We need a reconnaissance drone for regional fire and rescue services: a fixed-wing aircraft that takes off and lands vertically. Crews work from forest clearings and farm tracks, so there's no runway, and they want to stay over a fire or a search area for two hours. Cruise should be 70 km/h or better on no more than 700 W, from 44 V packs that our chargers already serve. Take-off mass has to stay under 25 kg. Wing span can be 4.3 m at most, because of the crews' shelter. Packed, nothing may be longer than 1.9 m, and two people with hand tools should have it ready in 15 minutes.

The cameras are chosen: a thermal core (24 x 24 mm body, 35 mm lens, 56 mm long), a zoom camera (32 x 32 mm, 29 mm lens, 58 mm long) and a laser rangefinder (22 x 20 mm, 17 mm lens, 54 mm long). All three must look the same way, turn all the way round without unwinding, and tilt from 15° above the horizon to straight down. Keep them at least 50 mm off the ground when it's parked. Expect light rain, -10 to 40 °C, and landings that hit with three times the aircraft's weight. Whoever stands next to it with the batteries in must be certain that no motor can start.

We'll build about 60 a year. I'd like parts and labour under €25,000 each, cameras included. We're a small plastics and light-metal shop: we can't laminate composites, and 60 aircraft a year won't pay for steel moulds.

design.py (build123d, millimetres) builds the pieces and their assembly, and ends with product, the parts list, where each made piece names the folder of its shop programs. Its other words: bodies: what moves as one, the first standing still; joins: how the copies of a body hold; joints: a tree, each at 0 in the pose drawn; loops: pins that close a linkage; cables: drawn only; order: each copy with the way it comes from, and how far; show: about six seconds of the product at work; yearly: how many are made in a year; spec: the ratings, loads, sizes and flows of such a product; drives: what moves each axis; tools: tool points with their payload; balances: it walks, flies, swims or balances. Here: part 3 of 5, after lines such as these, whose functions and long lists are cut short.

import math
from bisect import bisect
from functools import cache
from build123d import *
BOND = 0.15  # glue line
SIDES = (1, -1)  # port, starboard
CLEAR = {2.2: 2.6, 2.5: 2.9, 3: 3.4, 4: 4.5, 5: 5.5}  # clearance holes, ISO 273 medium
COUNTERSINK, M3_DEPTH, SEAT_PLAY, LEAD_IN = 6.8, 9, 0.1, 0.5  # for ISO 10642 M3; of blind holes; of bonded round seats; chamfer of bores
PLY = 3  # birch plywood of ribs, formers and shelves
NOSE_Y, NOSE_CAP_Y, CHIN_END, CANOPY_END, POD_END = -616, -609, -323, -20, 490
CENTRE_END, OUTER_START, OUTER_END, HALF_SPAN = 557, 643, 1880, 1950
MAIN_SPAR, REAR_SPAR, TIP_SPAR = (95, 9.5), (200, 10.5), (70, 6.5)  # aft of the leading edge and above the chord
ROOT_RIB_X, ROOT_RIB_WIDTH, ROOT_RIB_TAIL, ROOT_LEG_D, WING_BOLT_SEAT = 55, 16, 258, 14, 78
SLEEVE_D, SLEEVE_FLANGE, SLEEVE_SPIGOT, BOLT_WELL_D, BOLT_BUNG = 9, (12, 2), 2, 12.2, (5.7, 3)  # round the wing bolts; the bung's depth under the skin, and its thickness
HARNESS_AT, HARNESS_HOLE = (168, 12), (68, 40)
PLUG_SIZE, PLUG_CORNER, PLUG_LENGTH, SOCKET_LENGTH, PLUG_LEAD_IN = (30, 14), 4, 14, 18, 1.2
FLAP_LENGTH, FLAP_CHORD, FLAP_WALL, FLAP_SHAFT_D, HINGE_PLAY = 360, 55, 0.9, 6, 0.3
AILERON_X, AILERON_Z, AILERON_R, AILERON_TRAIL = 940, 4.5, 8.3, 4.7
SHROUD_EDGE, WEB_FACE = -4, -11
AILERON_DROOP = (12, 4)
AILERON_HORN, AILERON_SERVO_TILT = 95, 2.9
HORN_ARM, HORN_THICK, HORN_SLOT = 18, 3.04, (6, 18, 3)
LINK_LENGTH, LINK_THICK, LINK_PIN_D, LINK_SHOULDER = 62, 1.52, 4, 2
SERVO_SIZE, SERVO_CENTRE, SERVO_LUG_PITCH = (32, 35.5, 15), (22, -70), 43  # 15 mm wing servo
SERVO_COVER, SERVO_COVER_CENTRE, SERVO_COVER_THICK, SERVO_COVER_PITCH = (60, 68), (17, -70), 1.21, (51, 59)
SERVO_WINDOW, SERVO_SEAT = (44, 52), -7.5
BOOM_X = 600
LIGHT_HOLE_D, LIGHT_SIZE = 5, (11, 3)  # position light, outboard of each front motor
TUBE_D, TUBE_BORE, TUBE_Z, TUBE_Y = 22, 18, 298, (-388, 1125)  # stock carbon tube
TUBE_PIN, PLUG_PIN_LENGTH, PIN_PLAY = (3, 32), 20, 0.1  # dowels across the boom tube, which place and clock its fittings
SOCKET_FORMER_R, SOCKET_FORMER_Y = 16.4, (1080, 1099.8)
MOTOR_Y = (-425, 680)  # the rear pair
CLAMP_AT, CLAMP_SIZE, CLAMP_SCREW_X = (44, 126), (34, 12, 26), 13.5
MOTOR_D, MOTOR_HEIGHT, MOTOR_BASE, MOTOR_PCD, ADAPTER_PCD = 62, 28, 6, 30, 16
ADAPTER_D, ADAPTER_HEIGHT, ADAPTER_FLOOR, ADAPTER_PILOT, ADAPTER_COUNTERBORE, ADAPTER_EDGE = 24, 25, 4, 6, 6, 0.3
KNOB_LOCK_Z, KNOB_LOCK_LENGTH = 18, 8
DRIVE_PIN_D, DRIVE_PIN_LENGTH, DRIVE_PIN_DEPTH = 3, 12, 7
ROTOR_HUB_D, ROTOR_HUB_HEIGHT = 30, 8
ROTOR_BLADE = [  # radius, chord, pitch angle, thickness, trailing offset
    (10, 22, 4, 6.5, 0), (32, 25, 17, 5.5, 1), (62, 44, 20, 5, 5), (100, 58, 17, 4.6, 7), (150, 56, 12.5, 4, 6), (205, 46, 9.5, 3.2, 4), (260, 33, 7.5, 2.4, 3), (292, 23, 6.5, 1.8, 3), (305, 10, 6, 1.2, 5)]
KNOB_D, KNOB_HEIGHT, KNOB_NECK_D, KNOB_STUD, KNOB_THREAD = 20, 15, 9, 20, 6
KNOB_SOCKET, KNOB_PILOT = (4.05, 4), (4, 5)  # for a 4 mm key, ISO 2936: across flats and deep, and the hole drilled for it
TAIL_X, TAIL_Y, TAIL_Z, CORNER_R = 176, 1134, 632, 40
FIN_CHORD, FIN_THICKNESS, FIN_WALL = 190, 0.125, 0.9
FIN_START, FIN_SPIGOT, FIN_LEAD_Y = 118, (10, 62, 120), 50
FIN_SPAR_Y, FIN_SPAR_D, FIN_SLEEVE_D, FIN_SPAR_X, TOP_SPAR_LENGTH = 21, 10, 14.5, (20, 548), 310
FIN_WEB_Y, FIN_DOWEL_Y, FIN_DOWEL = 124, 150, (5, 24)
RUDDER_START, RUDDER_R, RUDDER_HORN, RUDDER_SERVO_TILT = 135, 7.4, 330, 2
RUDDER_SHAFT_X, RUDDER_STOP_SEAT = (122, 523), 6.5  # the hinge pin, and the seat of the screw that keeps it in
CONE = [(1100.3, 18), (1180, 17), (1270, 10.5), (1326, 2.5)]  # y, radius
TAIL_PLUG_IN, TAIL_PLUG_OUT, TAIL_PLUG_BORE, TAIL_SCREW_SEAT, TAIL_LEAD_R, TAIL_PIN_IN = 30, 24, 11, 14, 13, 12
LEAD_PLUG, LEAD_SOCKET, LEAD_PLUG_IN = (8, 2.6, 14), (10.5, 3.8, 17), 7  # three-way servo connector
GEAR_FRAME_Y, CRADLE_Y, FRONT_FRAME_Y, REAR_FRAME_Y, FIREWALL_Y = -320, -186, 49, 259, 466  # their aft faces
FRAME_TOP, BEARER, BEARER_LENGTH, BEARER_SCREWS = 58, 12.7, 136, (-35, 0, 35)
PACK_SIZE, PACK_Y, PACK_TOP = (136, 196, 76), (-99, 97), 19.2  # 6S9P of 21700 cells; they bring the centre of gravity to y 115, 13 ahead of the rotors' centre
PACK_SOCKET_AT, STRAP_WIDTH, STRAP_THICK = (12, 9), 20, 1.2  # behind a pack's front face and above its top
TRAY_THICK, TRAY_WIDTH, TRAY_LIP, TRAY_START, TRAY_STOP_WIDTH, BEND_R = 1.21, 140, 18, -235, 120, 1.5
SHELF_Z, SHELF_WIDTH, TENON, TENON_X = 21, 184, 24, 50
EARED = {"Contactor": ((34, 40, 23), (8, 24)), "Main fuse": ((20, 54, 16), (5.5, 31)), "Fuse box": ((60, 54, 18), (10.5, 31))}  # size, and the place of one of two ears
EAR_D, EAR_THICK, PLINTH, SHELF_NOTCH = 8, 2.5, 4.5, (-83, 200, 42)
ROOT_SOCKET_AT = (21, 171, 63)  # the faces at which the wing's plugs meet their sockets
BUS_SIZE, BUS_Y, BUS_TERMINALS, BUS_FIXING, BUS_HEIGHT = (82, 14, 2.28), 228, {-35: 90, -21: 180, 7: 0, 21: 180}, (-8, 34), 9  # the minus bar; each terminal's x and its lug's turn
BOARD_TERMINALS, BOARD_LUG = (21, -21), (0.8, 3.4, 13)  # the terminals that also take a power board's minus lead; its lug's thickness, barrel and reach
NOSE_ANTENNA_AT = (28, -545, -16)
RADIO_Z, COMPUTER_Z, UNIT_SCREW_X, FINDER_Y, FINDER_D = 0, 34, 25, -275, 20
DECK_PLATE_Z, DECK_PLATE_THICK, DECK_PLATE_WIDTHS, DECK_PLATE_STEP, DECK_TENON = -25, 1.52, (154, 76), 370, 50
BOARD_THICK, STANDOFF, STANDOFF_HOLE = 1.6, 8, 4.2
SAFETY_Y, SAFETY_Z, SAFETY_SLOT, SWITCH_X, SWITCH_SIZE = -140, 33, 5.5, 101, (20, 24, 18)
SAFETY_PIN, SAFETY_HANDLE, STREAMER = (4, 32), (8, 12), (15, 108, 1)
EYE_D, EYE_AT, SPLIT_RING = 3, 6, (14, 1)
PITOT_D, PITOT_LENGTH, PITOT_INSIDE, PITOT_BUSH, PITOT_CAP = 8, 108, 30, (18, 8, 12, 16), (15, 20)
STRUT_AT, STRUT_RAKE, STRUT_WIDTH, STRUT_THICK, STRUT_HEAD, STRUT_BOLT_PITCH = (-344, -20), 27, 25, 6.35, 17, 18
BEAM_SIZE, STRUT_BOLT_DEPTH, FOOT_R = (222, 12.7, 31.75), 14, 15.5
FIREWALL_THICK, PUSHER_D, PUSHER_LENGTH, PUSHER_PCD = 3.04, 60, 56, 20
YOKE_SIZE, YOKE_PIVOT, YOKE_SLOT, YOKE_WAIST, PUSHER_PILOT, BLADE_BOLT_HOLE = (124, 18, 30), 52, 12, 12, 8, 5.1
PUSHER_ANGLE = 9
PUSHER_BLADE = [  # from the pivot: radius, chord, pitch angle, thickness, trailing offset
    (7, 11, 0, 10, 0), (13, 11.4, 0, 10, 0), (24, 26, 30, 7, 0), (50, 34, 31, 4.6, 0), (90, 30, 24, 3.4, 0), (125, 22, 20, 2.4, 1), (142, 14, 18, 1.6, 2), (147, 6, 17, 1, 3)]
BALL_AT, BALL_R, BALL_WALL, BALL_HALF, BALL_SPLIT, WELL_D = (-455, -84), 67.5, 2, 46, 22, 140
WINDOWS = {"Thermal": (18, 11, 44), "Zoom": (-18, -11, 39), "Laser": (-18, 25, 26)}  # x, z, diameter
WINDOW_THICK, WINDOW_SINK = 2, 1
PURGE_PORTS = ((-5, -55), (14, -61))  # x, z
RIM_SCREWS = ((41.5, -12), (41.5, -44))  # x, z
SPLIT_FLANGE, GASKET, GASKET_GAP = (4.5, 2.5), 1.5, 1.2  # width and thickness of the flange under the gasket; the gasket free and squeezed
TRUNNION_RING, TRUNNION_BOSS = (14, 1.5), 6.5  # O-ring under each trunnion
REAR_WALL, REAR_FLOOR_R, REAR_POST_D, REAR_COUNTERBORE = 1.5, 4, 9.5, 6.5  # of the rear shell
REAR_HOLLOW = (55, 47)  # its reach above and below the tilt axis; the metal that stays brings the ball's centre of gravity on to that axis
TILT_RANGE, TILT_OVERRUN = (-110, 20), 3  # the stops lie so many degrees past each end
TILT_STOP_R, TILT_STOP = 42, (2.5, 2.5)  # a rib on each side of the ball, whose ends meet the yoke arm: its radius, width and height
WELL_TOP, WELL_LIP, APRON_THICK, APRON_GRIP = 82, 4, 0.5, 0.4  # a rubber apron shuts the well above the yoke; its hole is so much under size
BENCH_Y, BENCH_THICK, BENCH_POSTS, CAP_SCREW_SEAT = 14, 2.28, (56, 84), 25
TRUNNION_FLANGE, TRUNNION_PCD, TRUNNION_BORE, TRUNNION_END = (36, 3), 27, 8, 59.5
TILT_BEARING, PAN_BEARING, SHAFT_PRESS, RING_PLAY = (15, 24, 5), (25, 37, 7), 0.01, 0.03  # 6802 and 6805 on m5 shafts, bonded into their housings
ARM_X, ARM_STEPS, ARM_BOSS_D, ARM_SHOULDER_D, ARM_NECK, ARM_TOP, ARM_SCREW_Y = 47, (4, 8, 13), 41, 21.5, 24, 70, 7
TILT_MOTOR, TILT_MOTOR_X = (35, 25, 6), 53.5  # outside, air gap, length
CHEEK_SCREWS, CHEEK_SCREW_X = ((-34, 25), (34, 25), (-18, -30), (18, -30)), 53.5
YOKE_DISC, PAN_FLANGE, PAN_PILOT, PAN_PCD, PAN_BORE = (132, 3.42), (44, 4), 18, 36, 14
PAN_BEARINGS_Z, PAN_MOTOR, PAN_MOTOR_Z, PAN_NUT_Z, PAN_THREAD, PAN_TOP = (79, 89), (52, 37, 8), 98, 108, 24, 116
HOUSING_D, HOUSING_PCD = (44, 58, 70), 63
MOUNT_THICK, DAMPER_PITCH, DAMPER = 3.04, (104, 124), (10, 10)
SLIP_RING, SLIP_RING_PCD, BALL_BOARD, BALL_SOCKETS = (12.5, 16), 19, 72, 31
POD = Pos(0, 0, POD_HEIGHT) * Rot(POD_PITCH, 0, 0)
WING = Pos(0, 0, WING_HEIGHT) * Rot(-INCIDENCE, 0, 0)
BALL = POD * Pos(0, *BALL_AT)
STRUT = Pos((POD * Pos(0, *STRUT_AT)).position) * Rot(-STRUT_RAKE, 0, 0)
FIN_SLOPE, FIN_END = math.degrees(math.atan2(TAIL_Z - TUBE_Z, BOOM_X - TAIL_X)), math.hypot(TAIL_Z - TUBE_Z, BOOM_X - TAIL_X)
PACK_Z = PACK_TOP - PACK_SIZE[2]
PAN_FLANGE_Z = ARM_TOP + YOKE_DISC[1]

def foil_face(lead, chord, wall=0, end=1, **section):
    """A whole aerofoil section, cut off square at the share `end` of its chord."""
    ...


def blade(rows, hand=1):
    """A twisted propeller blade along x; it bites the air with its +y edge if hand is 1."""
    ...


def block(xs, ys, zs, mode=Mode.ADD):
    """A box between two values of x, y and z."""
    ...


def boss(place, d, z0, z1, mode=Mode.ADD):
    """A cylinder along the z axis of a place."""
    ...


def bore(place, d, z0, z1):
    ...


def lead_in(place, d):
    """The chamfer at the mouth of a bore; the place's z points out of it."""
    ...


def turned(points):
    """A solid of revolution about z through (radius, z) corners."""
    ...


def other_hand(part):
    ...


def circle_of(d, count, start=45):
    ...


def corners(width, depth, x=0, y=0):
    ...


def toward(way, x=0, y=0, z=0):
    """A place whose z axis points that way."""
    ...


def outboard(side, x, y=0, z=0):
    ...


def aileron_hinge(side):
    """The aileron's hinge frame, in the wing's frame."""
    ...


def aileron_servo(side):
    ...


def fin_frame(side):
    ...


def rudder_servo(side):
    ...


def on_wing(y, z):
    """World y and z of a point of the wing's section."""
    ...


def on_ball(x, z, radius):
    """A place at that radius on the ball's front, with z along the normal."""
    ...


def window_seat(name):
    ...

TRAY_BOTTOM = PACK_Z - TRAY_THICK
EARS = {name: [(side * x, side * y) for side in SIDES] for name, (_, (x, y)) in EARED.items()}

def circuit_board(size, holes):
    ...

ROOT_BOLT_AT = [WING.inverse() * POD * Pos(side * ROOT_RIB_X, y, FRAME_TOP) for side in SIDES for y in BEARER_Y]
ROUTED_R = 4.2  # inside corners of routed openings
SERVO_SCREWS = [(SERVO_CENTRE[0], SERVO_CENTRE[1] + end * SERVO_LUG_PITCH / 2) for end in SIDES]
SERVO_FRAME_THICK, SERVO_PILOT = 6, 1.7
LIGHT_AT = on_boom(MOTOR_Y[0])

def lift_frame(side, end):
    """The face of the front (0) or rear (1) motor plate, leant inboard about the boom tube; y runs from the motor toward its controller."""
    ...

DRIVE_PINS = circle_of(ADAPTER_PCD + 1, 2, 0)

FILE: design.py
KNOB_LOCK_AT = toward("-Y", 0, -ADAPTER_D / 2, KNOB_LOCK_Z)


def make_rotor_adapter():
    """Two pins carry the torque either way round, so the knob only clamps; a set screw locks it."""
    with BuildPart() as adapter:
        Cylinder(ADAPTER_D / 2, ADAPTER_HEIGHT, align=(Align.CENTER, Align.CENTER, Align.MIN))
        chamfer(adapter.edges().filter_by(GeomType.CIRCLE), ADAPTER_EDGE)
        Hole(KNOB_THREAD / 2)  # tapped from above, and a reamed pilot for the motor's shaft below
        with Locations([(x, y, ADAPTER_HEIGHT) for x, y in circle_of(ADAPTER_PCD, 4)]):
            CounterBoreHole(CLEAR[3] / 2, ADAPTER_COUNTERBORE / 2, ADAPTER_HEIGHT - ADAPTER_FLOOR)
        with Locations([(x, y, ADAPTER_HEIGHT) for x, y in DRIVE_PINS]):
            Hole(DRIVE_PIN_D / 2, DRIVE_PIN_DEPTH + 1)
        with Locations(KNOB_LOCK_AT):
            Hole(3 / 2, ADAPTER_D / 2)
    return adapter.part


def knob_profile():
    r, neck, stud = KNOB_D / 2, KNOB_NECK_D / 2, KNOB_THREAD / 2
    return [(stud - 0.7, -KNOB_STUD), (stud, 0.7 - KNOB_STUD), (stud, 0), (r, 0), (r, 2.5), (neck, 2.5), (neck, KNOB_HEIGHT - 4.5), (r, KNOB_HEIGHT - 4.5), (r, KNOB_HEIGHT - 0.8), (r - 0.8, KNOB_HEIGHT)]


def make_rotor_knob():
    """Is run down by hand and tightened to 3 N m with a key, so that the rotor's hub cannot rock on the adapter."""
    with BuildPart() as knob:
        add(turned([(0, -KNOB_STUD), *knob_profile(), (0, KNOB_HEIGHT)]))
        with Locations((0, 0, KNOB_HEIGHT)):
            Hole(KNOB_PILOT[0] / 2, KNOB_PILOT[1])
        with BuildSketch(Plane.XY.offset(KNOB_HEIGHT)):
            RegularPolygon(KNOB_SOCKET[0] / 2, 6, major_radius=False)
        extrude(amount=-KNOB_SOCKET[1], mode=Mode.SUBTRACT)
    return knob.part


def tail_plug_profile():
    inside, outside = TUBE_BORE / 2 - 0.05, TUBE_D / 2
    return [(inside - 0.8, -TAIL_PLUG_IN), (inside, 0.8 - TAIL_PLUG_IN), (inside, 0), (outside, 0), (outside, TAIL_PLUG_OUT - 1), (outside - 1, TAIL_PLUG_OUT)]


TAIL_PINS_AT = [Rot(0, 0, side * FIN_SLOPE) * toward("+X", z=-TAIL_PIN_IN) for side in SIDES]


def make_tail_plug():
    """Pinned and bonded in the boom tube, so that its thread lies in the fin's plane; it has a pin hole for either boom."""
    with BuildPart() as plug:
        add(turned([(0, -TAIL_PLUG_IN), *tail_plug_profile(), (0, TAIL_PLUG_OUT)]))
        Hole(TAIL_PLUG_BORE / 2)
        with Locations(toward("+X", TUBE_D / 2, 0, TAIL_PLUG_OUT / 2)):
            Hole(4 / 2)
        for place in TAIL_PINS_AT:
            bore(place, TUBE_PIN[0], -TUBE_D, TUBE_D)
    return plug.part


# ---------------------------------------------------------------- tail; the top as it stands in the product, the fin and the cone in the fin's frame
def fin_face(wall=0, end=1):
    return foil_face(0, FIN_CHORD, wall, end, thickness=FIN_THICKNESS, camber=0)


@cache
def fin_section():
    """The hollow section of fins and top panel, with a sleeve for the spar and two webs."""
    with BuildSketch() as section:
        add(fin_face())
        add(fin_face(FIN_WALL, 0.95), mode=Mode.SUBTRACT)
        with Locations((FIN_SPAR_Y, 0), (FIN_WEB_Y, 0)):
            Rectangle(1, 30)
        with Locations((FIN_SPAR_Y, 0)):
            Circle(FIN_SLEEVE_D / 2)
            Circle(FIN_SPAR_D / 2 + 0.1, mode=Mode.SUBTRACT)
        add(fin_face(), mode=Mode.INTERSECT)
    return Plane.YZ * section.sketch


@cache
def fin_bulkhead():
    """The section's rear cell, filled."""
    with BuildSketch() as cell:
        add(fin_face(FIN_WALL / 2, 0.97))
        with Locations((FIN_WEB_Y + 50, 0)):
            Rectangle(100, 40, mode=Mode.INTERSECT)
    return Plane.YZ * cell.sketch


def fin_knuckle():
    """The full depth round the spar, which carries its bending through the corner."""
    with BuildSketch() as knuckle:
        add(fin_face(FIN_WALL / 2, 0.9))
        with Locations((FIN_SPAR_Y, 0)):
            Rectangle(FIN_SLEEVE_D + 6, 40, mode=Mode.INTERSECT)
            Circle(FIN_SPAR_D / 2 + 0.8, mode=Mode.SUBTRACT)
    return Plane.YZ * knuckle.sketch


def along_fin(place, face, x0, x1, mode=Mode.ADD):
    extrude(face.moved(place * Pos(x0, 0, 0)), x1 - x0, dir=Plane(place).x_dir, mode=mode)


@cache
def make_port_tail_top():
    """Half the top panel, the corner and the head of the fin."""
    top, fin, cut = Pos(0, TAIL_Y, TAIL_Z), fin_frame(1), CORNER_R * math.tan(math.radians(FIN_SLOPE / 2))
    section, bulkhead, knuckle, seam = fin_section(), fin_bulkhead(), fin_knuckle(), BOND / 2
    bend = Axis((TAIL_X - cut, 0, TAIL_Z - CORNER_R), (0, 1, 0))
    with BuildPart() as corner:
        along_fin(top, section, seam, TAIL_X - cut)
        revolve(section.moved(top * Pos(TAIL_X - cut, 0, 0)), bend, FIN_SLOPE)
        along_fin(fin, section, cut, FIN_START - BOND)
        along_fin(top, knuckle, TAIL_X - cut - 40, TAIL_X - cut)
        revolve(knuckle.moved(top * Pos(TAIL_X - cut, 0, 0)), bend, FIN_SLOPE)
        along_fin(fin, knuckle, cut, cut + 40)
        for place, x0 in ((top, seam), (fin, FIN_START - BOND - 14)):
            along_fin(place, bulkhead, x0, x0 + 14)
            bore(place * toward("+X", x0, FIN_DOWEL_Y), FIN_DOWEL[0] + 0.1, 0, 14)
            bore(place * toward("+X", x0, FIN_WEB_Y + 9), 7, 0, 14)  # lets the powder out
    return corner.part


def make_starboard_tail_top():
    return other_hand(make_port_tail_top())


RUDDER_GAP = (RUDDER_START - 0.7, RUDDER_START + FLAP_LENGTH + 0.7)
RUDDER_AXIS = toward("+X", 0, FIN_CHORD - FLAP_CHORD)
RUDDER_STOP_AT = Pos(RUDDER_SHAFT_X[1] + 1.4, FIN_CHORD - FLAP_CHORD, 0)
TAIL_SCREW_AT = toward("+X", FIN_END, TUBE_Y[1] + TAIL_PLUG_OUT / 2 - TAIL_Y)


@cache
def make_port_fin():
    """The fin with its servo bay, in its own frame."""
    fin, (head, foot) = Pos(), RUDDER_GAP
    bay = fin_frame(1).inverse() * rudder_servo(1) * Pos(-SERVO_COVER_CENTRE[0], SERVO_COVER_CENTRE[1], SERVO_SEAT)
    section, bulkhead = fin_section(), fin_bulkhead()
    with BuildPart() as ledge:
        with Locations(bay):
            Box(SERVO_COVER[0] + 6, SERVO_COVER[1] + 5, 2 * SERVO_FRAME_THICK)
        along_fin(fin, Plane.YZ * fin_face(FIN_WALL / 2, 0.9), FIN_START, foot, Mode.INTERSECT)
    with BuildPart() as part:
        along_fin(fin, section, FIN_START, foot - BOND)
        along_fin(fin, bulkhead, FIN_START, head)
        add(ledge.part)
        block((head, foot), (RUDDER_AXIS.position.Y + SHROUD_EDGE, FIN_CHORD + 1), (-20, 20), Mode.SUBTRACT)
        bore(RUDDER_AXIS, FLAP_SHAFT_D + HINGE_PLAY, RUDDER_SHAFT_X[0] - 0.3, foot)
        bore(toward("+X", FIN_START, FIN_DOWEL_Y), FIN_DOWEL[0] + 0.1, 0, 14)
        with BuildSketch(Plane(bay)):
            RectangleRounded(SERVO_COVER[0] + 0.8, SERVO_COVER[1] + 0.8, ROUTED_R)
        extrude(amount=-10, mode=Mode.SUBTRACT)
        with BuildSketch(Plane(bay)):
            RectangleRounded(*SERVO_WINDOW, 2)
            with GridLocations(*SERVO_COVER_PITCH, 2, 2):
                Circle(SERVO_PILOT / 2)
        extrude(amount=SERVO_FRAME_THICK + 0.5, mode=Mode.SUBTRACT)
    return part.part


def fin_cell(wall, xs, ys):
    """A length of the room between two chord stations."""
    with BuildPart() as cell:
        along_fin(Pos(), Plane.YZ * fin_face(wall, 0.85), *xs)
        block(xs, ys, (-20, 20), Mode.INTERSECT)
    return cell.part


def make_tail_cone():
    """Slides on the boom and carries the fin's foot; in the fin's frame, and the same on both sides."""
    fin, foot, boom = Pos(), RUDDER_GAP[1], toward("+Y", FIN_END, -TAIL_Y)
    socket_end, (spigot, front, back) = TUBE_Y[1] + TAIL_PLUG_OUT, FIN_SPIGOT
    room_start = TAIL_Y + FIN_SPAR_Y + FIN_SPAR_D
    with BuildPart() as cone:
        with BuildSketch(Plane.XZ):
            with BuildLine():
                Spline([(r, y) for y, r in CONE])
                Polyline(CONE[-1][::-1], (0, CONE[-1][0]), (0, CONE[0][0]), CONE[0][::-1])
            make_face()
        revolve(axis=Axis.Z)
    hollow = turned([(0, room_start), (15.2, room_start), (15.2, CONE[1][0]), (9, CONE[2][0]), (0, CONE[2][0])])
    tongue = fin_cell(FIN_WALL + 0.1, (foot - spigot, foot), (front, back))
    cells = [fin_cell(2.2, (foot - spigot, FIN_END - 19), (front + 1.5, back - 1.5)), fin_cell(1.2, (foot, FIN_END - 19), (FIN_SPAR_Y + 7, front - 1.5))]
    with BuildPart() as part:
        along_fin(fin, Plane.YZ * fin_face(), foot, FIN_END)
        add(tongue)
        add(cone.part.moved(boom))
        add(hollow.moved(boom), mode=Mode.SUBTRACT)
        add(cells, mode=Mode.SUBTRACT)
        bore(RUDDER_AXIS, FLAP_SHAFT_D + HINGE_PLAY, foot, FIN_END + 20)  # the hinge pin goes in from here
        bore(RUDDER_STOP_AT, SERVO_PILOT, -20, 20)
        for side in SIDES:
            bore(RUDDER_STOP_AT, 5, side * RUDDER_STOP_SEAT, side * 20)
        bore(toward("+X", 0, FIN_SPAR_Y), FIN_SPAR_D + 0.2, foot, FIN_SPAR_X[1] + 1)
        bore(boom, TUBE_D + 0.2, CONE[0][0], socket_end)
        for side in SIDES:  # the servo lead's way, and its plug's seat
            for wide, high, end in ((3.5, 3.5, room_start + 4), (LEAD_PLUG[0] + 0.2, LEAD_PLUG[1] + 0.2, CONE[0][0] + LEAD_PLUG[2])):
                block((FIN_END - wide / 2, FIN_END + wide / 2), (CONE[0][0] - TAIL_Y, end - TAIL_Y), (side * 9, side * (TAIL_LEAD_R + high / 2)), Mode.SUBTRACT)
        bore(toward("+X", 0, FIN_LEAD_Y), 12, foot, FIN_END)
        bore(TAIL_SCREW_AT, CLEAR[4], 0, 30)
        bore(TAIL_SCREW_AT, 8.5, TAIL_SCREW_SEAT, 30)
    return part.part


def make_starboard_fin():
    return other_hand(make_port_fin())


# ---------------------------------------------------------------- camera ball, in the ball's frame
TRUNNION_X = BALL_HALF - TRUNNION_FLANGE[1]
TRUNNION_SCREWS = circle_of(TRUNNION_PCD, 3, 90)
BENCH_HOLES = corners(*BENCH_POSTS)
PURGE_AT = [on_ball(x, z, BALL_R) * Pos(0, 0, -1.5) for x, z in PURGE_PORTS]
RIM_SCREW_AT = [on_ball(side * x, z, BALL_R) * Pos(0, 0, -2) for side in SIDES for x, z in RIM_SCREWS]
ARM_FLANK = [(CHEEK_SCREWS[3][0] + 3.5, CHEEK_SCREWS[3][1] - 4.5), (CHEEK_SCREWS[1][0] + 4.5, CHEEK_SCREWS[1][1] - 3)]  # y, z, from a yoke arm's toe to its ear
CAMERA_SCREWS = [(WINDOWS[name][0] + end * 7, WINDOWS[name][1]) for name in WINDOWS for end in SIDES]
VIDEO_SCREWS = [(0, 36), (0, -36)]


def window_face(name, grow=0):
    """A window's outline; the zoom camera's has one rounded corner."""
    radius = WINDOWS[name][2] / 2 + grow
    with BuildSketch() as pane:
        Circle(radius)
        if name == "Zoom":
            with Locations((radius / 2, -radius / 2)):
                Rectangle(radius, radius)
            fillet(pane.vertices().sort_by_distance((radius, -radius))[0], 10 + grow)
    return pane.sketch


def ball_shell(y0, y1):
    with BuildPart() as room:
        Sphere(BALL_R - BALL_WALL, rotation=(0, 90, 0))
        Box(2 * (BALL_HALF - BALL_WALL), 200, 200, mode=Mode.INTERSECT)
    with BuildPart() as shell:
        Sphere(BALL_R, rotation=(0, 90, 0))
        add(room.part, mode=Mode.SUBTRACT)
        block((-BALL_HALF, BALL_HALF), (y0, y1), (-100, 100), Mode.INTERSECT)
    return shell.part

def split_face(outside, inside):
    """A band round the ball's split, between two depths under its edge; x and y are the ball's x and z."""
    radius = math.sqrt(BALL_R**2 - (BALL_SPLIT + GASKET_GAP) ** 2)
    faces = []
    for depth in (outside, inside):
        with BuildSketch() as disc:
            Circle(radius - depth)
            Rectangle(2 * (BALL_HALF - depth), 2 * radius, mode=Mode.INTERSECT)
        faces.append(disc.sketch)
    with BuildSketch() as band:
        add(faces[0])
        add(faces[1], mode=Mode.SUBTRACT)
    return band.sketch


def make_ball_gasket():
    """Drawn at its free thickness; the four shell screws squeeze it by a fifth, until their posts meet the bench."""
    band = split_face(0.3, SPLIT_FLANGE[0] - 0.3)
    with BuildPart() as gasket:
        extrude(band, GASKET / 2, both=True)
    return gasket.part


def tilt_stop_face():
    """An arc that swings under a yoke arm from flank to flank, so that the ball cannot wind up its lead; x and y are the ball's y and z."""
    (toe_y, toe_z), (ear_y, ear_z) = ARM_FLANK
    lean = math.atan2(ear_y - toe_y, ear_z - toe_z)
    off_axis = toe_y * math.cos(lean) - toe_z * math.sin(lean) + TILT_STOP[0] / 2
    meets = math.degrees(math.acos(off_axis / TILT_STOP_R) - lean)  # above level
    front, back = TILT_RANGE[1] + TILT_OVERRUN - 180 - meets, TILT_RANGE[0] - TILT_OVERRUN + meets
    with BuildSketch() as stop:
        with BuildLine(mode=Mode.PRIVATE):
            arc = CenterArc((0, 0), TILT_STOP_R, front, back - front)
        SlotArc(arc, TILT_STOP[0])
    return stop.sketch


def make_ball_front_shell():
    flange, stop = split_face(0.2, SPLIT_FLANGE[0]).moved(toward("-Y", y=BALL_SPLIT)), tilt_stop_face()
    rims, seats, sights = ({name: window_face(name, grow).moved(window_seat(name)) for name in WINDOWS} for grow in (2, 0.15, -2))
    with BuildPart() as inside:
        for name in WINDOWS:
            extrude(rims[name].moved(Pos(Plane(window_seat(name)).z_dir * -2)), 12)
        for x, z in BENCH_HOLES:
            boss(toward("+Y", x, 0, z), 9, -50, BENCH_Y)
        for place in PURGE_AT:
            boss(place, 9, -5, 2)
        for place in RIM_SCREW_AT:
            boss(place, 6.5, -6, 2)
        extrude(flange, SPLIT_FLANGE[1], dir=(0, -1, 0))
        block((1 - BALL_HALF, BALL_HALF - 1), (-100, 100), (-100, 100), Mode.INTERSECT)
        Sphere(BALL_R - BALL_WALL / 2, rotation=(0, 90, 0), mode=Mode.INTERSECT)
    with BuildPart() as shell:
        add(ball_shell(-100, BALL_SPLIT))
        add(inside.part)
        for name in WINDOWS:
            extrude(seats[name], 15, mode=Mode.SUBTRACT)
            extrude(sights[name], -3, mode=Mode.SUBTRACT)
        for side in SIDES:
            extrude(stop.moved(toward("+X", side * BALL_HALF)), TILT_STOP[1], dir=(side, 0, 0))
            place = outboard(side, TRUNNION_X)
            boss(place, TRUNNION_FLANGE[0] + 5, -TRUNNION_BOSS, 2)
            bore(place, TRUNNION_FLANGE[0] + 0.2, 0, 5)
            bore(place, TRUNNION_BORE + 2, -TRUNNION_BOSS, 0)
            add(ring(TRUNNION_RING[0] - 0.6, TRUNNION_RING[0] + 2 * TRUNNION_RING[1] + 0.6, -0.78 * TRUNNION_RING[1], 0).moved(place), mode=Mode.SUBTRACT)
            for x, y in TRUNNION_SCREWS:
                bore(place * Pos(x, y), 4, 1 - TRUNNION_BOSS, 0)
        for x, z in BENCH_HOLES:
            bore(toward("+Y", x, BENCH_Y, z), 4, -10, 0)
        for place in PURGE_AT:
            bore(place, 6.5, 0, 3)
            bore(place, 4, -6, 0)
        for place in RIM_SCREW_AT:
            bore(place, 4.6, 0, 3)
            bore(place, SERVO_PILOT, -5, 0)
    return shell.part


def rear_hollow_face():
    """A cross between the rear shell's four posts, inside the gasket's seat."""
    above, below = REAR_HOLLOW
    with BuildSketch() as cross:
        Rectangle(2 * (BALL_HALF - SPLIT_FLANGE[0]), BENCH_POSTS[1] - REAR_POST_D)
        with Locations((0, (below - above) / 2)):
            Rectangle(BENCH_POSTS[0] - REAR_POST_D, above + below)
        fillet(cross.vertices(), REAR_POST_D / 2)
    return cross.sketch


def make_ball_rear_shell():
    """Its posts clamp the optical bench and lead the cameras' heat to the outside air; z runs aft from the ball's centre, y down."""
    cross, rim = rear_hollow_face(), BALL_SPLIT + GASKET_GAP
    with BuildPart() as hollow:
        extrude(cross, BALL_R)
        Sphere(BALL_R - REAR_WALL, rotation=(0, 90, 0), mode=Mode.INTERSECT)
        fillet(hollow.faces().filter_by(GeomType.SPHERE).edges(), REAR_FLOOR_R)
    with BuildPart() as shell:
        Sphere(BALL_R, rotation=(0, 90, 0))
        block((-BALL_HALF, BALL_HALF), (-100, 100), (rim, 100), Mode.INTERSECT)
        for x, y in BENCH_HOLES:
            boss(Pos(x, y), REAR_POST_D, BENCH_Y + BENCH_THICK, rim)
        add(hollow.part, mode=Mode.SUBTRACT)
        for x, y in BENCH_HOLES:
            bore(Pos(x, y), CLEAR[3], 0, BALL_R)
            bore(Pos(x, y), REAR_COUNTERBORE, CAP_SCREW_SEAT, BALL_R)
    return shell.part


def make_optical_bench():
    """Flat; x and y are the ball's x and z."""
    with BuildPart() as bench:
        with BuildSketch():
            RectangleRounded(BENCH_POSTS[0] + 12, BENCH_POSTS[1] + 11, 6)
            with Locations(BENCH_HOLES):
                Circle(CLEAR[3] / 2, mode=Mode.SUBTRACT)
            with Locations(CAMERA_SCREWS + VIDEO_SCREWS):
                Circle(CLEAR[2.5] / 2, mode=Mode.SUBTRACT)
            with Locations((20, -26)):
                Circle(9, mode=Mode.SUBTRACT)  # camera leads
        extrude(amount=BENCH_THICK)
    return bench.part


def trunnion_profile():
    """From the flange's inner face, z = 0, outward."""
    (flange, thick), seat = TRUNNION_FLANGE, (TILT_BEARING[0] + SHAFT_PRESS) / 2
    shoulder, end = ARM_X + 0.5 - TRUNNION_X, TRUNNION_END - TRUNNION_X
    return [(flange / 2, 0), (flange / 2, thick), (seat + 1.2, thick), (seat + 1.2, shoulder), (seat, shoulder), (seat, end - 0.4), (seat - 0.4, end)]


def make_trunnion():
    with BuildPart() as trunnion:
        add(turned([(0, 0), *trunnion_profile(), (0, TRUNNION_END - TRUNNION_X)]))
        Hole(TRUNNION_BORE / 2)
        with Locations([(x, y, TRUNNION_FLANGE[1]) for x, y in TRUNNION_SCREWS]):
            CounterSinkHole(CLEAR[3] / 2, COUNTERSINK / 2, counter_sink_angle=90)
    return trunnion.part


def make_yoke_arm():
    """Carries a tilt bearing and the motor or the encoder; z runs outward along the tilt axis, y up."""
    web, neck, cup = ARM_STEPS
    with BuildPart() as arm:
        with BuildSketch() as outline:
            ear_y, ear_z = CHEEK_SCREWS[1]
            half = [*ARM_FLANK, (ear_y + 4.5, ear_z + 4.5), (ARM_NECK / 2, ear_z + 14), (ARM_NECK / 2, ARM_TOP)]
            Polygon(*half, *[(-x, y) for x, y in half[::-1]], align=None)
            fillet([v for v in outline.vertices() if v.Y < ARM_TOP and abs(v.X) > ARM_NECK / 2 + 1], 4)
            fillet([v for v in outline.vertices() if v.Y < ARM_TOP and abs(abs(v.X) - ARM_NECK / 2) < 0.1], 6)
        extrude(amount=web)
        with BuildSketch() as rib:
            Circle(ARM_BOSS_D / 2)
            Rectangle(ARM_NECK, ARM_TOP, align=(Align.CENTER, Align.MIN))
            fillet([v for v in rib.vertices() if 0 < v.Y < ARM_TOP - 1], 6)
        extrude(amount=neck)
        boss(Pos(), ARM_BOSS_D, 0, cup)
        bore(Pos(), TILT_BEARING[1] + RING_PLAY, 0, TILT_BEARING[2] + 0.5)
        bore(Pos(), ARM_SHOULDER_D, 0, cup)
        bore(Pos(), TILT_MOTOR[0] + 0.05, TILT_MOTOR_X - ARM_X, cup)
        lead_in(toward("-Z"), TILT_BEARING[1] + RING_PLAY)
        lead_in(Pos(0, 0, cup), TILT_MOTOR[0] + 0.05)
        with Locations([(x, y, web) for x, y in CHEEK_SCREWS]):
            Hole(2.5 / 2)
        with Locations([toward("+Y", side * ARM_SCREW_Y, ARM_TOP, neck / 2) for side in SIDES]):
            Hole(3 / 2, M3_DEPTH)
    return arm.part


def make_yoke_cheek():
    """The cover over an arm: a cylinder above the tilt axis and a sphere below."""
    def capsule(radius):
        with BuildPart() as solid:
            with BuildSketch(Plane.YZ):
                with BuildLine():
                    RadiusArc((radius, 0), (0, -radius), radius)
                    Polyline((0, -radius), (0, ARM_TOP - 0.3), (radius, ARM_TOP - 0.3), (radius, 0))
                make_face()
            revolve(axis=Axis.Z)
        return solid.part

    outside, room, middle = capsule(BALL_R), capsule(BALL_R - 1.5), capsule(BALL_R - 0.75)
    with BuildPart() as posts:
        for y, z in CHEEK_SCREWS:
            boss(toward("+X", 0, y, z), 8, ARM_X + ARM_STEPS[0], BALL_R)
        add(middle, mode=Mode.INTERSECT)
    with BuildPart() as cheek:
        add(outside)
        add(room, mode=Mode.SUBTRACT)
        block((BALL_HALF + 0.7, 100), (-100, 100), (-100, 100), Mode.INTERSECT)
        add(posts.part)
        for y, z in CHEEK_SCREWS:
            bore(toward("+X", 0, y, z), CLEAR[2.5], ARM_X, BALL_R)
            bore(toward("+X", 0, y, z), 5.4, CHEEK_SCREW_X, BALL_R)
    return cheek.part


ARM_SCREWS = corners(2 * ARM_X + ARM_STEPS[1], 2 * ARM_SCREW_Y)


def make_yoke_disc():
    with BuildPart() as disc:
        with BuildSketch():
            Circle(YOKE_DISC[0] / 2)
            Circle(PAN_PILOT / 2 + 0.1, mode=Mode.SUBTRACT)
            with Locations(ARM_SCREWS + circle_of(PAN_PCD, 4)):
                Circle(CLEAR[3] / 2, mode=Mode.SUBTRACT)
            with Locations(circle_of(88, 8, 0)[1:4] + circle_of(88, 8, 0)[5:]):
                Circle(15, mode=Mode.SUBTRACT)
        extrude(amount=YOKE_DISC[1])
    return disc.part


PAN_SHAFT_END, PAN_BORE_Z = PAN_NUT_Z + 5, PAN_TOP - SLIP_RING[1] - 1.5


def pan_shaft_profile():
    seat, flange, thread, top = (PAN_BEARING[0] + SHAFT_PRESS) / 2, PAN_FLANGE[0] / 2, PAN_THREAD / 2, PAN_FLANGE_Z + PAN_FLANGE[1]
    return [(PAN_PILOT / 2 - 0.4, ARM_TOP + 1), (PAN_PILOT / 2, ARM_TOP + 1.4), (PAN_PILOT / 2, PAN_FLANGE_Z), (flange, PAN_FLANGE_Z), (flange, top), (seat + 1.5, top),
            (seat + 1.5, PAN_BEARINGS_Z[0]), (seat, PAN_BEARINGS_Z[0]), (seat, PAN_NUT_Z - 3), (thread, PAN_NUT_Z - 2.5), (thread, PAN_SHAFT_END - 0.7), (thread - 0.7, PAN_SHAFT_END)]


def make_pan_shaft():
    with BuildPart() as shaft:
        add(turned([(0, ARM_TOP + 1), *pan_shaft_profile(), (0, PAN_SHAFT_END)]))
        bore(Pos(), SLIP_RING[0], ARM_TOP, PAN_SHAFT_END)
        bore(Pos(), PAN_BORE, PAN_BORE_Z, PAN_SHAFT_END)
        for x, y in circle_of(PAN_PCD, 4):
            bore(Pos(x, y), 3, PAN_FLANGE_Z, PAN_FLANGE_Z + PAN_FLANGE[1])
    return shaft.part


def pan_housing_profiles():
    """Outside and inside, each from the bottom up."""
    (neck, barrel, flange), seat, stator = (d / 2 for d in HOUSING_D), (PAN_BEARING[1] + RING_PLAY) / 2, PAN_MOTOR[0] / 2 + 0.025
    bottom, rib = PAN_BEARINGS_Z[0] - 0.5, (PAN_BEARINGS_Z[0] + PAN_BEARING[2], PAN_BEARINGS_Z[1])
    outside = [(neck - 0.5, bottom), (neck, bottom + 0.5), (neck, PAN_MOTOR_Z - 5), (barrel, PAN_MOTOR_Z - 5), (barrel, PAN_TOP - 5), (flange, PAN_TOP - 5), (flange, PAN_TOP)]
    inside = [(seat + 0.4, bottom), (seat, bottom + 0.4), (seat, rib[0]), (seat - 1.5, rib[0]), (seat - 1.5, rib[1]), (seat, rib[1]), (seat, PAN_MOTOR_Z - 2.4), (seat + 0.4, PAN_MOTOR_Z - 2),
              (stator - 2, PAN_MOTOR_Z - 2), (stator - 2, PAN_MOTOR_Z), (stator, PAN_MOTOR_Z), (stator, PAN_TOP - 0.5), (stator + 0.5, PAN_TOP)]
    return outside, inside


def make_pan_housing():
    outside, inside = pan_housing_profiles()
    with BuildPart() as housing:
        add(turned(outside + inside[::-1]))
        for x, y in circle_of(HOUSING_PCD, 4):
            bore(Pos(x, y), 3, PAN_TOP - 5, PAN_TOP)
    return housing.part


PAN_SPACER, PAN_SPACER_Z = (PAN_BEARING[0] + 0.1, PAN_BEARING[0] + 3), PAN_BEARINGS_Z[0] + PAN_BEARING[2]


def make_pan_spacer():
    """As long as the housing's rib, so that the nut clamps the inner rings and not the balls."""
    return ring(*PAN_SPACER, PAN_SPACER_Z, PAN_BEARINGS_Z[1])


def make_well_apron():
    """Is stuck to the well's lip and closes lightly round the pan housing's neck, so that spray stays out of the pod and the dampers stay free."""
    with BuildPart() as apron:
        with BuildSketch():
            Circle(WELL_D / 2 + WELL_LIP)
            Circle((HOUSING_D[0] - APRON_GRIP) / 2, mode=Mode.SUBTRACT)
        extrude(amount=APRON_THICK)
    return apron.part


PAN_LEAD_X, LEAD_HOLE = 21, 5


def make_ball_mount():
    with BuildPart() as mount:
        with BuildSketch():
            Circle(HOUSING_D[2] / 2 + 2)
            for x, y in corners(*DAMPER_PITCH)[:2]:
                SlotCenterPoint((0, 0), (x, y), 14)
            Circle(SLIP_RING[0] / 2 + 0.15, mode=Mode.SUBTRACT)
            with Locations(corners(*DAMPER_PITCH) + circle_of(HOUSING_PCD, 4)):
                Circle(CLEAR[3] / 2, mode=Mode.SUBTRACT)
            with Locations(circle_of(SLIP_RING_PCD, 2, 90)):
                Circle(2.5 / 2, mode=Mode.SUBTRACT)
            with GridLocations(2 * PAN_LEAD_X, 0, 2, 1):
                Circle(LEAD_HOLE / 2, mode=Mode.SUBTRACT)  # leads of the pan motor and encoder
        extrude(amount=MOUNT_THICK)
    return mount.part


def make_ball_board():
    return circuit_board((BALL_BOARD, BALL_BOARD), circle_of(HOUSING_PCD, 4))


# ---------------------------------------------------------------- bought parts, to their catalogue sizes
def screw(d, length, head, key):
    """A screw with that head outline and hexagon socket; the origin is under the head."""
    with BuildPart() as part:
        add(turned([(0, -length), (0.38 * d, -length), (d / 2, 0.12 * d - length), *head, (0, head[-1][1])]))
        with BuildSketch(Plane.XY.offset(head[-1][1])):
            RegularPolygon(key / 2, 6, major_radius=False)
        extrude(amount=-0.4 * d, mode=Mode.SUBTRACT)
    return part.part


def cap_screw(d, length):  # ISO 4762
    head, key = {2.5: (4.5, 2), 3: (5.5, 2.5), 4: (7, 3), 5: (8.5, 4)}[d]
    return screw(d, length, [(d / 2, 0), (head / 2, 0), (head / 2, 0.9 * d), (0.45 * head, d)], key)


def button_screw(d, length):  # ISO 7380
    head, key = {2.5: (4.7, 1.5), 3: (5.7, 2), 4: (7.6, 2.5)}[d]
    return screw(d, length, [(d / 2, 0), (head / 2, 0), (head / 2, 0.08 * d), (0.45 * head, 0.22 * d), (0.4 * d, 0.55 * d)], key)


def countersunk_screw(length):  # ISO 10642 M3
    return screw(3, length, [(1.5, -1.86), (3.35, 0)], 2)


def tapping_screw(d, length):
    return turned([(0, -length), (0.1 * d, -length), (d / 2, 0.8 * d - length), (d / 2, 0), (0.95 * d, 0), (0.95 * d, 0.48 * d), (0.62 * d, 0.83 * d), (0, 0.83 * d)])


def make_link_pin():
    r = LINK_PIN_D / 2 - 0.02
    return screw(3, LINK_SHOULDER + 3, [(1.5, -LINK_SHOULDER), (r, -LINK_SHOULDER), (r, 0), (3.2, 0), (3.2, 2)], 2)


def ring(bore_d, outside_d, z0, z1):
    return turned([(bore_d / 2, z0), (outside_d / 2, z0), (outside_d / 2, z1), (bore_d / 2, z1)])


def race(bearing, parting, outer):
    """The inner (0) or outer (1) ring of a ball bearing, with the edges of its seat broken."""
    seat, edge, width = bearing[outer] / 2, -0.3 if outer else 0.3, bearing[2]
    return turned([(parting / 2, 0), (seat + edge, 0), (seat, 0.3), (seat, width - 0.3), (seat + edge, width), (parting / 2, width)])


def lock_nut(d):  # ISO 10511
    flats, high, top = {4: (7, 3.2, 5), 5: (8, 4.7, 6.2)}[d]
    with BuildPart() as nut:
        with BuildSketch():
            RegularPolygon(flats / 2, 6, major_radius=False)
        extrude(amount=high)
        boss(Pos(), flats - 0.6, high, top)
        Hole(d / 2)
    return nut.part


def make_clinch_nut():
    return turned([(2, -0.9), (2.7, -0.9), (2.7, 0), (4, 0), (4, 2), (2, 2)])


def make_hex_standoff():
    with BuildPart() as standoff:
        with BuildSketch():
            RegularPolygon(5.5 / 2, 6, major_radius=False)
        extrude(amount=STANDOFF)
        boss(Pos(), 3, -8, 0)
        bore(Pos(), 3, 1.5, STANDOFF)
    return standoff.part


def cable_bush(hole, inside, sheet):
    return turned([(inside / 2, -sheet), (hole / 2, -sheet), (hole / 2, 0), (hole / 2 + 1, 0), (hole / 2 + 1, 1), (inside / 2, 1)])


def make_knob_lock():
    return screw(3, KNOB_LOCK_LENGTH, [(1.5, 0)], 1.5)


def make_damper():
    with BuildPart() as damper:
        add(turned([(0, -6), (1.5, -6), (1.5, 0), (5, 0), (5, 2), (4, 5), (5, 8), (5, DAMPER[1]), (0, DAMPER[1])]))
        bore(Pos(), 3, DAMPER[1] - 6, DAMPER[1])
    return damper.part


def case(size, holes=(), d=3, depth=6, corner=3):
    """A bought unit's case on z = 0, with tapped holes in its underside."""
    with BuildPart() as unit:
        with BuildSketch():
            RectangleRounded(*size[:2], corner)
        extrude(amount=size[2])
        for x, y in holes:
            bore(Pos(x, y), d, 0, depth)
    return unit.part


def motor_base(d, length):
    """An outrunner's base and wound stator."""
    with BuildPart() as base:
        add(turned([(4, 0), (20, 0), (d / 2 - 3, MOTOR_BASE - 2), (d / 2 - 3, MOTOR_BASE), (d / 2 - 4, MOTOR_BASE), (d / 2 - 4, length - 5), (4, length - 5)]))
        for x, y in circle_of(MOTOR_PCD, 4):
            bore(Pos(x, y), 4, 0, 8)
    return base.part


def motor_bell(d, length, pcd, pilot):
    """An outrunner's bell and shaft."""
    r = d / 2
    with BuildPart() as bell:
        add(turned([(0, 1), (3.98, 1), (3.98, length - 4.9), (r - 3.5, length - 4.9), (r - 3.5, MOTOR_BASE + 0.5), (r, MOTOR_BASE + 0.5), (r, length - 4), (r - 6, length),
                    (pilot / 2, length), (pilot / 2, length + 3), (0, length + 3)]))
        for x, y in circle_of(pcd, 4):
            bore(Pos(x, y), 3, length - 5, length)
        for x, y in circle_of(d - 22, 8, 22.5):
            bore(Pos(x, y), 9, length - 5, length)
    return bell.part


def lift_rotor(hand):
    with BuildPart() as rotor:
        Cylinder(ROTOR_HUB_D / 2, ROTOR_HUB_HEIGHT, align=(Align.CENTER, Align.CENTER, Align.MIN))
        with Locations((0, 0, ROTOR_HUB_HEIGHT / 2)):
            with PolarLocations(0, 2):
                add(blade(ROTOR_BLADE, hand))
        bore(Pos(), KNOB_THREAD + 0.1, 0, ROTOR_HUB_HEIGHT)
        for x, y in DRIVE_PINS:
            bore(Pos(x, y), DRIVE_PIN_D + 0.05, 0, ROTOR_HUB_HEIGHT)
    return rotor.part


def make_pusher_blade():
    with BuildPart() as part:
        boss(toward("+Y"), 18, -YOKE_SLOT / 2 + 0.02, YOKE_SLOT / 2 - 0.02)
        add(blade(PUSHER_BLADE))
        bore(toward("+Y"), BLADE_BOLT_HOLE, -YOKE_SLOT, YOKE_SLOT)
    return part.part


def make_servo_case():
    with BuildPart() as servo:
        with Locations(SERVO_CENTRE):
            Box(*SERVO_SIZE)
            Box(14, SERVO_LUG_PITCH + 7, SERVO_SIZE[2])
        bore(toward("+X", 0, -LINK_LENGTH), 6, 0, 12)
        for x, y in SERVO_SCREWS:
            bore(Pos(x, y), 2.5, -10, 10)
    return servo.part


def make_servo_arm():
    with BuildPart() as arm:
        with BuildSketch(Plane.YZ):
            SlotCenterPoint((0, -HORN_ARM / 2), (0, 0), 8)
            with Locations((0, -HORN_ARM)):
                Circle(3 / 2, mode=Mode.SUBTRACT)
        extrude(amount=HORN_THICK / 2, both=True)
        boss(toward("+X"), 5.95, 0, 11.9)
    return arm.part


def make_socket():
    with BuildPart() as socket:
        add(case((*PLUG_SIZE, SOCKET_LENGTH), corner=PLUG_CORNER + 0.2).moved(Pos(0, 0, -SOCKET_LENGTH)))
        block((-12, 12), (-4.5, 4.5), (-8, 0), Mode.SUBTRACT)
        chamfer(socket.faces().sort_by(Axis.Z)[-1].inner_wires()[0].edges(), PLUG_LEAD_IN)
        block((4, 6), (3, 4.5), (-8, -PLUG_LEAD_IN))  # key
    return socket.part


def make_plug():
    with BuildPart() as plug:
        add(case((*PLUG_SIZE, PLUG_LENGTH), corner=PLUG_CORNER + 0.2))
        block((-11.95, 11.95), (-4.45, 4.45), (-7.5, 0))
        chamfer(plug.edges().group_by(Axis.Z)[0], PLUG_LEAD_IN)
        block((3.9, 6.1), (2.9, 4.5), (-7.5, 0), Mode.SUBTRACT)
    return plug.part


def make_lead_plug():
    with BuildPart() as plug:
        Box(*LEAD_PLUG[:2], LEAD_PLUG[2] + LEAD_PLUG_IN, align=(Align.CENTER, Align.CENTER, Align.MIN))
        chamfer(plug.edges().group_by(Axis.Z)[0], 0.8)
    return plug.part


def make_lead_socket():
    with BuildPart() as socket:
        Box(*LEAD_SOCKET, align=(Align.CENTER, Align.CENTER, Align.MIN))
        Box(LEAD_PLUG[0] + 0.1, LEAD_PLUG[1] + 0.1, LEAD_PLUG_IN, align=(Align.CENTER, Align.CENTER, Align.MIN), mode=Mode.SUBTRACT)
        chamfer(socket.faces().sort_by(Axis.Z)[0].inner_wires()[0].edges(), 0.4)
    return socket.part


PACK_SOCKET = toward("-Y", 0, PACK_SOCKET_AT[0] - PACK_SIZE[1] / 2, PACK_SIZE[2] + PACK_SOCKET_AT[1])
UNIT_HOLES = [(side * UNIT_SCREW_X, 0) for side in SIDES]


def make_battery_pack():
    socket, (_, y, z) = make_socket(), PACK_SOCKET.position
    with BuildPart() as pack:
        add(case(PACK_SIZE, corner=5))
        fillet(pack.edges().filter_by(Plane.XY), 2)
        block((-10, 10), (y, y + SOCKET_LENGTH), (PACK_SIZE[2], z - PLUG_SIZE[1] / 2))
        add(socket.moved(PACK_SOCKET))
    return pack.part


def make_pack_strap():
    """Round the tray and the joint between the packs."""
    with BuildPart() as strap:
        with BuildSketch(Plane.XZ):
            for grow, mode in ((STRAP_THICK, Mode.ADD), (0, Mode.SUBTRACT)):
                half = [(TRAY_WIDTH / 2 + grow, TRAY_BOTTOM - grow), (TRAY_WIDTH / 2 + grow, TRAY_BOTTOM + TRAY_LIP), (PACK_SIZE[0] / 2 + grow, PACK_TOP + grow)]
                Polygon(*half, *[(-x, z) for x, z in half[::-1]], align=None, mode=mode)
        extrude(amount=STRAP_WIDTH / 2, both=True)
    return strap.part


RADIO_JACK = toward("-Y", 0, -28, 10)


def make_radio():
    with BuildPart() as radio:
        add(case((70, 56, 20), UNIT_HOLES))
        bore(RADIO_JACK, 6, -6, 0)
    return radio.part


def make_antenna_base():
    with BuildPart() as base:
        boss(Pos(), 12, 0, 9)
        bore(Pos(), 6, 3, 9)
    return base.part


def make_antenna():
    return turned([(0, -5), (3, -5), (3, 0), (5, 0), (5, 14), (3.5, 58), (2, 60), (0, 60)])


def make_rangefinder():
    with BuildPart() as finder:
        add(case((28, 28, 18)).moved(Pos(0, 0, 3.2)))
        boss(Pos(), FINDER_D + 0.3, -2, 3.2)
    return finder.part


def eared(name):
    """A covered unit with two ears, through which it is screwed down."""
    with BuildPart() as unit:
        with BuildSketch():
            for x, y in EARS[name]:
                with Locations((x, 0)):
                    SlotCenterPoint((0, y / 2), (0, y), EAR_D)
            with Locations(EARS[name]):
                Circle(CLEAR[3] / 2, mode=Mode.SUBTRACT)
        extrude(amount=EAR_THICK)
        add(case(EARED[name][0], corner=0.5))
    return unit.part


def make_position_light():
    with BuildPart() as light:
        boss(Pos(), LIGHT_SIZE[0], 0, LIGHT_SIZE[1])
        fillet(light.edges().sort_by(Axis.Z)[-1], LIGHT_SIZE[1] - 0.5)
        boss(Pos(), LIGHT_HOLE_D - 0.1, -4, 0)
    return light.part


def make_bolt_bung():
    r = BOLT_WELL_D / 2 + 0.15
    return turned([(0, 0), (r - 0.6, 0), (r, 0.6), (r, BOLT_BUNG[1]), (1.5, BOLT_BUNG[1]), (1.5, BOLT_BUNG[1] + 1.5), (0, BOLT_BUNG[1] + 1.5)])


def make_trunnion_ring():
    with BuildPart() as o_ring:
        Torus(sum(TRUNNION_RING) / 2, TRUNNION_RING[1] / 2)
    return o_ring.part


TUBE_PINS_Y = [*(motor + end * y for motor, end in zip(MOTOR_Y, SIDES) for y in CLAMP_AT), *(on_wing(*place)[0] for place in (MAIN_SPAR, REAR_SPAR, HARNESS_AT)), sum(SOCKET_FORMER_Y) / 2]


def make_boom_tube():
    """Its nine pin holes are drilled in one jig, all level and on the neutral axis."""
    with BuildPart() as tube:
        add(ring(TUBE_BORE, TUBE_D, 0, TUBE_Y[1] - TUBE_Y[0]))
        for y in (*TUBE_PINS_Y, TUBE_Y[1] - TAIL_PIN_IN):
            bore(toward("+X", z=y - TUBE_Y[0]), TUBE_PIN[0] + PIN_PLAY / 2, -TUBE_D, TUBE_D)
    return tube.part


def make_safety_switch():
    with BuildPart() as switch:
        block((-SWITCH_SIZE[1] / 2, SWITCH_SIZE[1] / 2), (-SWITCH_SIZE[2] / 2, SWITCH_SIZE[2] / 2), (-SWITCH_SIZE[0], 0))
        bore(Pos(), SAFETY_PIN[0] + 0.02, -16, 0)
    return switch.part


def make_safety_pin():
    (d, length), (head, high) = SAFETY_PIN, SAFETY_HANDLE
    with BuildPart() as pin:
        add(turned([(0, -length), (d / 2 - 0.8, -length), (d / 2, 0.8 - length), (d / 2, 0), (head / 2, 0), (head / 2, high - 1), (head / 2 - 1, high), (0, high)]))
        with Locations(toward("+X", head / 2, 0, EYE_AT)):
            Hole(EYE_D / 2)
    return pin.part


def make_split_ring():
    with BuildPart() as split_ring:
        Torus(SPLIT_RING[0] / 2, SPLIT_RING[1] / 2)
    return split_ring.part


def make_cable_lug():
    with BuildPart() as lug:
        with BuildSketch():
            SlotCenterPoint((0, 4), (0, 0), 9)
            Circle(CLEAR[4] / 2, mode=Mode.SUBTRACT)
        extrude(amount=1)
        boss(toward("+Y", 0, 0, 3.5), 7, 7, 15)
    return lug.part


def make_board_lug():
    thick, barrel, reach = BOARD_LUG
    with BuildPart() as lug:
        with BuildSketch():
            SlotCenterPoint((0, 3), (0, 0), 8)
            Circle(CLEAR[4] / 2, mode=Mode.SUBTRACT)
        extrude(amount=thick)
        boss(toward("+Y", 0, 0, (barrel + thick) / 2), barrel, 7, reach)
    return lug.part


def make_pitot_tube():
    r = PITOT_D / 2
    return turned([(0.75, -PITOT_INSIDE), (r, -PITOT_INSIDE), (r, PITOT_LENGTH - 5), (1.5, PITOT_LENGTH), (0.75, PITOT_LENGTH)])


def make_pitot_cap():
    with BuildPart() as cap:
        Cylinder(PITOT_CAP[0] / 2, PITOT_CAP[1], align=(Align.CENTER, Align.CENTER, Align.MIN))
        fillet(cap.edges().sort_by(Axis.Z)[-1], 5)
        bore(Pos(), PITOT_D - 0.3, 0, PITOT_CAP[1] - 4)
    return cap.part


def make_strut_foot():
    with BuildPart() as foot:
        with BuildSketch(Plane.XY.offset(-2.5)):
            Circle(FOOT_R)
            Rectangle(2 * FOOT_R, 12, align=(Align.CENTER, Align.MIN))
        extrude(amount=STRUT_THICK + 5)
        with BuildSketch():
            SlotCenterPoint((0, 20), (0, 0), STRUT_WIDTH - 0.6)
        extrude(amount=STRUT_THICK, mode=Mode.SUBTRACT)
    return foot.part


def window(name):
    outline = window_face(name)
    with BuildPart() as pane:
        extrude(outline, WINDOW_THICK, dir=(0, 0, 1))
    return pane.part


def camera(size, lens, length):
    """A sensor block that is screwed to the bench by its back; z runs forward."""
    with BuildPart() as unit:
        add(case(size, [(7, 0), (-7, 0)], 2.5, corner=2))
        boss(Pos(), lens, size[2], length)
    return unit.part


def make_video_module():
    with BuildPart() as module:
        add(case((36, 78, 10)).moved(Pos(0, 0, 4)))
        for x, y in VIDEO_SCREWS:
            boss(Pos(x, y), 6, 0, 4)
            bore(Pos(x, y), 2.5, 0, 7)
    return module.part


def make_slip_ring_stator():
    with BuildPart() as stator:
        add(turned([(2.5, -SLIP_RING[1] - MOUNT_THICK), (SLIP_RING[0] / 2, -SLIP_RING[1] - MOUNT_THICK), (SLIP_RING[0] / 2, 0), (12.5, 0), (12.5, 2), (0, 2), (0, -8), (2.5, -8)]))
        with Locations([(x, y, 2) for x, y in circle_of(SLIP_RING_PCD, 2, 90)]):
            Hole(CLEAR[2.5] / 2, 2)
    return stator.part


def make_slip_ring_rotor():
    collar = SLIP_RING[0] / 2 - 0.05
    return turned([(0, -26), (collar, -26), (collar, -21.5), (2.48, -21.5), (2.48, -8.05), (0, -8.05)])


def make_pan_nut():
    with BuildPart() as nut:
        add(ring(PAN_THREAD, 31, 0, 4))
        with PolarLocations(15.5, 4):
            Box(3, 3, 10, mode=Mode.SUBTRACT)
    return nut.part


def dowel(d, length):  # ISO 2338
    return turned([(0, 0), (0.4 * d, 0), (d / 2, 0.1 * d), (d / 2, length - 0.1 * d), (0.4 * d, length), (0, length)])


def make_pan_rotor():
    inside, foot = PAN_BEARING[0] / 2 + 0.02, PAN_BEARINGS_Z[1] + PAN_BEARING[2]
    return turned([(inside, foot), (14.2, foot), (14.2, PAN_MOTOR_Z), (PAN_MOTOR[1] / 2, PAN_MOTOR_Z), (PAN_MOTOR[1] / 2, PAN_NUT_Z - 1.5), (inside, PAN_NUT_Z - 1.5)])


def make_pan_encoder_head():
    with BuildPart() as head:
        block((16.5, 24), (-6, 6), (PAN_NUT_Z + 0.3, PAN_TOP))
    return head.part


# ---------------------------------------------------------------- where the copies stand
def flat_at(frame, points, z=0, way="+Z"):
    return [frame * toward(way, x, y, z) for x, y in points]


def turned_over(hand):
    return Rot(0, 0 if hand > 0 else 180, 0)


def across(y):
    return POD * toward("-Y", y=y)


def rib_at(side, x, thick=PLY):
    return WING * toward("+X", x if side > 0 else -x - thick)


def pointing_down(place):
    """The same place, with x down the slope."""
    normal = Plane(place).z_dir
    return Location(Plane(place.position, x_dir=normal * normal.Z - Vector(0, 0, 1), z_dir=normal))


def flap_start(hinge, side, x):
    return hinge * Pos(side * x, 0, 0) * turned_over(side)


SHELF = POD * Pos(0, 0, SHELF_Z + PLY)
BUS = SHELF * Pos(0, BUS_Y, BUS_HEIGHT)
BUS_POSTS = [BUS * Pos(x, 0, BUS_SIZE[2]) for x in BUS_TERMINALS]
ROOT_JOINTS = [POD * Pos(side * ROOT_SOCKET_AT[0], *ROOT_SOCKET_AT[1:]) * Rot(0, 0, 90) for side in SIDES]
BOOM_JOINTS = [WING * outboard(side * way, way * x, *HARNESS_AT) for side in SIDES for way, x in ((1, CENTRE_END + 0.2), (-1, OUTER_START - 0.2))]
POWER_PLATE = POD * Pos(0, 0, DECK_PLATE_Z)
RADIO = POD * toward("+Y", 0, GEAR_FRAME_Y, RADIO_Z)
PITOT = POD * toward("-Y", y=NOSE_Y)
PIN = POD * toward("+X", SWITCH_X - 16 + SAFETY_PIN[1], SAFETY_Y, SAFETY_Z)
PIN_RING = Pos((PIN * Pos(0, 0, EYE_AT)).position) * Pos(0, 0, 0.2 - SPLIT_RING[0] / 2)
PUSHER = POD * toward("+Y", y=FIREWALL_Y)
PUSHER_YOKE = PUSHER * Rot(0, 0, PUSHER_ANGLE) * Pos(0, 0, PUSHER_LENGTH)
BLADE_PIVOTS = [PUSHER_YOKE * Rot(0, 0, turn) * Pos(YOKE_PIVOT, 0, YOKE_SIZE[1] / 2) for turn in (0, 180)]
STRUTS = [STRUT * outboard(side, BEAM_SIZE[0] / 2) for side in SIDES]
AILERON_HINGES = [WING * aileron_hinge(side) for side in SIDES]
TAIL_CONES = [fin_frame(side) * turned_over(side) for side in SIDES]
TAIL_LEADS = [fin_frame(side) * Pos(side * FIN_END, CONE[0][0] - TAIL_Y, TAIL_LEAD_R) for side in SIDES]
PACKS = flat_at(POD, [(0, y) for y in PACK_Y], PACK_Z)

BOOMS = [Pos(side * BOOM_X, 0, 0) for side in SIDES]
LIFTS = [boom * lift_frame(side, end) for boom, side in zip(BOOMS, SIDES) for end in (0, 1)]  # port front and rear, starboard front and rear
BOOM_SIDES = [Pos(0, MOTOR_Y[0]) * Rot(0, 0, turn) * Pos(0, -MOTOR_Y[0]) * LIGHT_AT for turn in (0, 180)]
WING_BOLTS = [WING * place * Pos(0, 0, WING_BOLT_SEAT - FRAME_TOP) for place in ROOT_BOLT_AT]
NOSE_ANTENNA = POD * Pos(*NOSE_ANTENNA_AT)
ADAPTERS = [lift * Rot(0, 0, 90) * Pos(0, 0, MOTOR_HEIGHT) for lift in LIFTS]
ROTORS = [adapter * Pos(0, 0, ADAPTER_HEIGHT) for adapter in ADAPTERS]
TRUNNIONS = [BALL * outboard(side, TRUNNION_X) for side in SIDES]
TILT_SIDES = [BALL * outboard(side, 0) for side in SIDES]
BENCH = BALL * toward("-Y", y=BENCH_Y)
BALL_MOUNT = BALL * Pos(0, 0, PAN_TOP + MOUNT_THICK)

# The four linkages: the servo's frame, the side on which its case lies, and the lean of arm and horn in that frame
LINKAGES = [(WING * aileron_servo(side), side, -AILERON_TRAIL - droop - AILERON_SERVO_TILT) for side, droop in zip(SIDES, AILERON_DROOP)]
LINKAGES += [(rudder_servo(side), -side, -RUDDER_SERVO_TILT) for side in SIDES]
AILERONS = [hinge * Rot(-AILERON_TRAIL - droop, 0, 0) for hinge, droop in zip(AILERON_HINGES, AILERON_DROOP)]
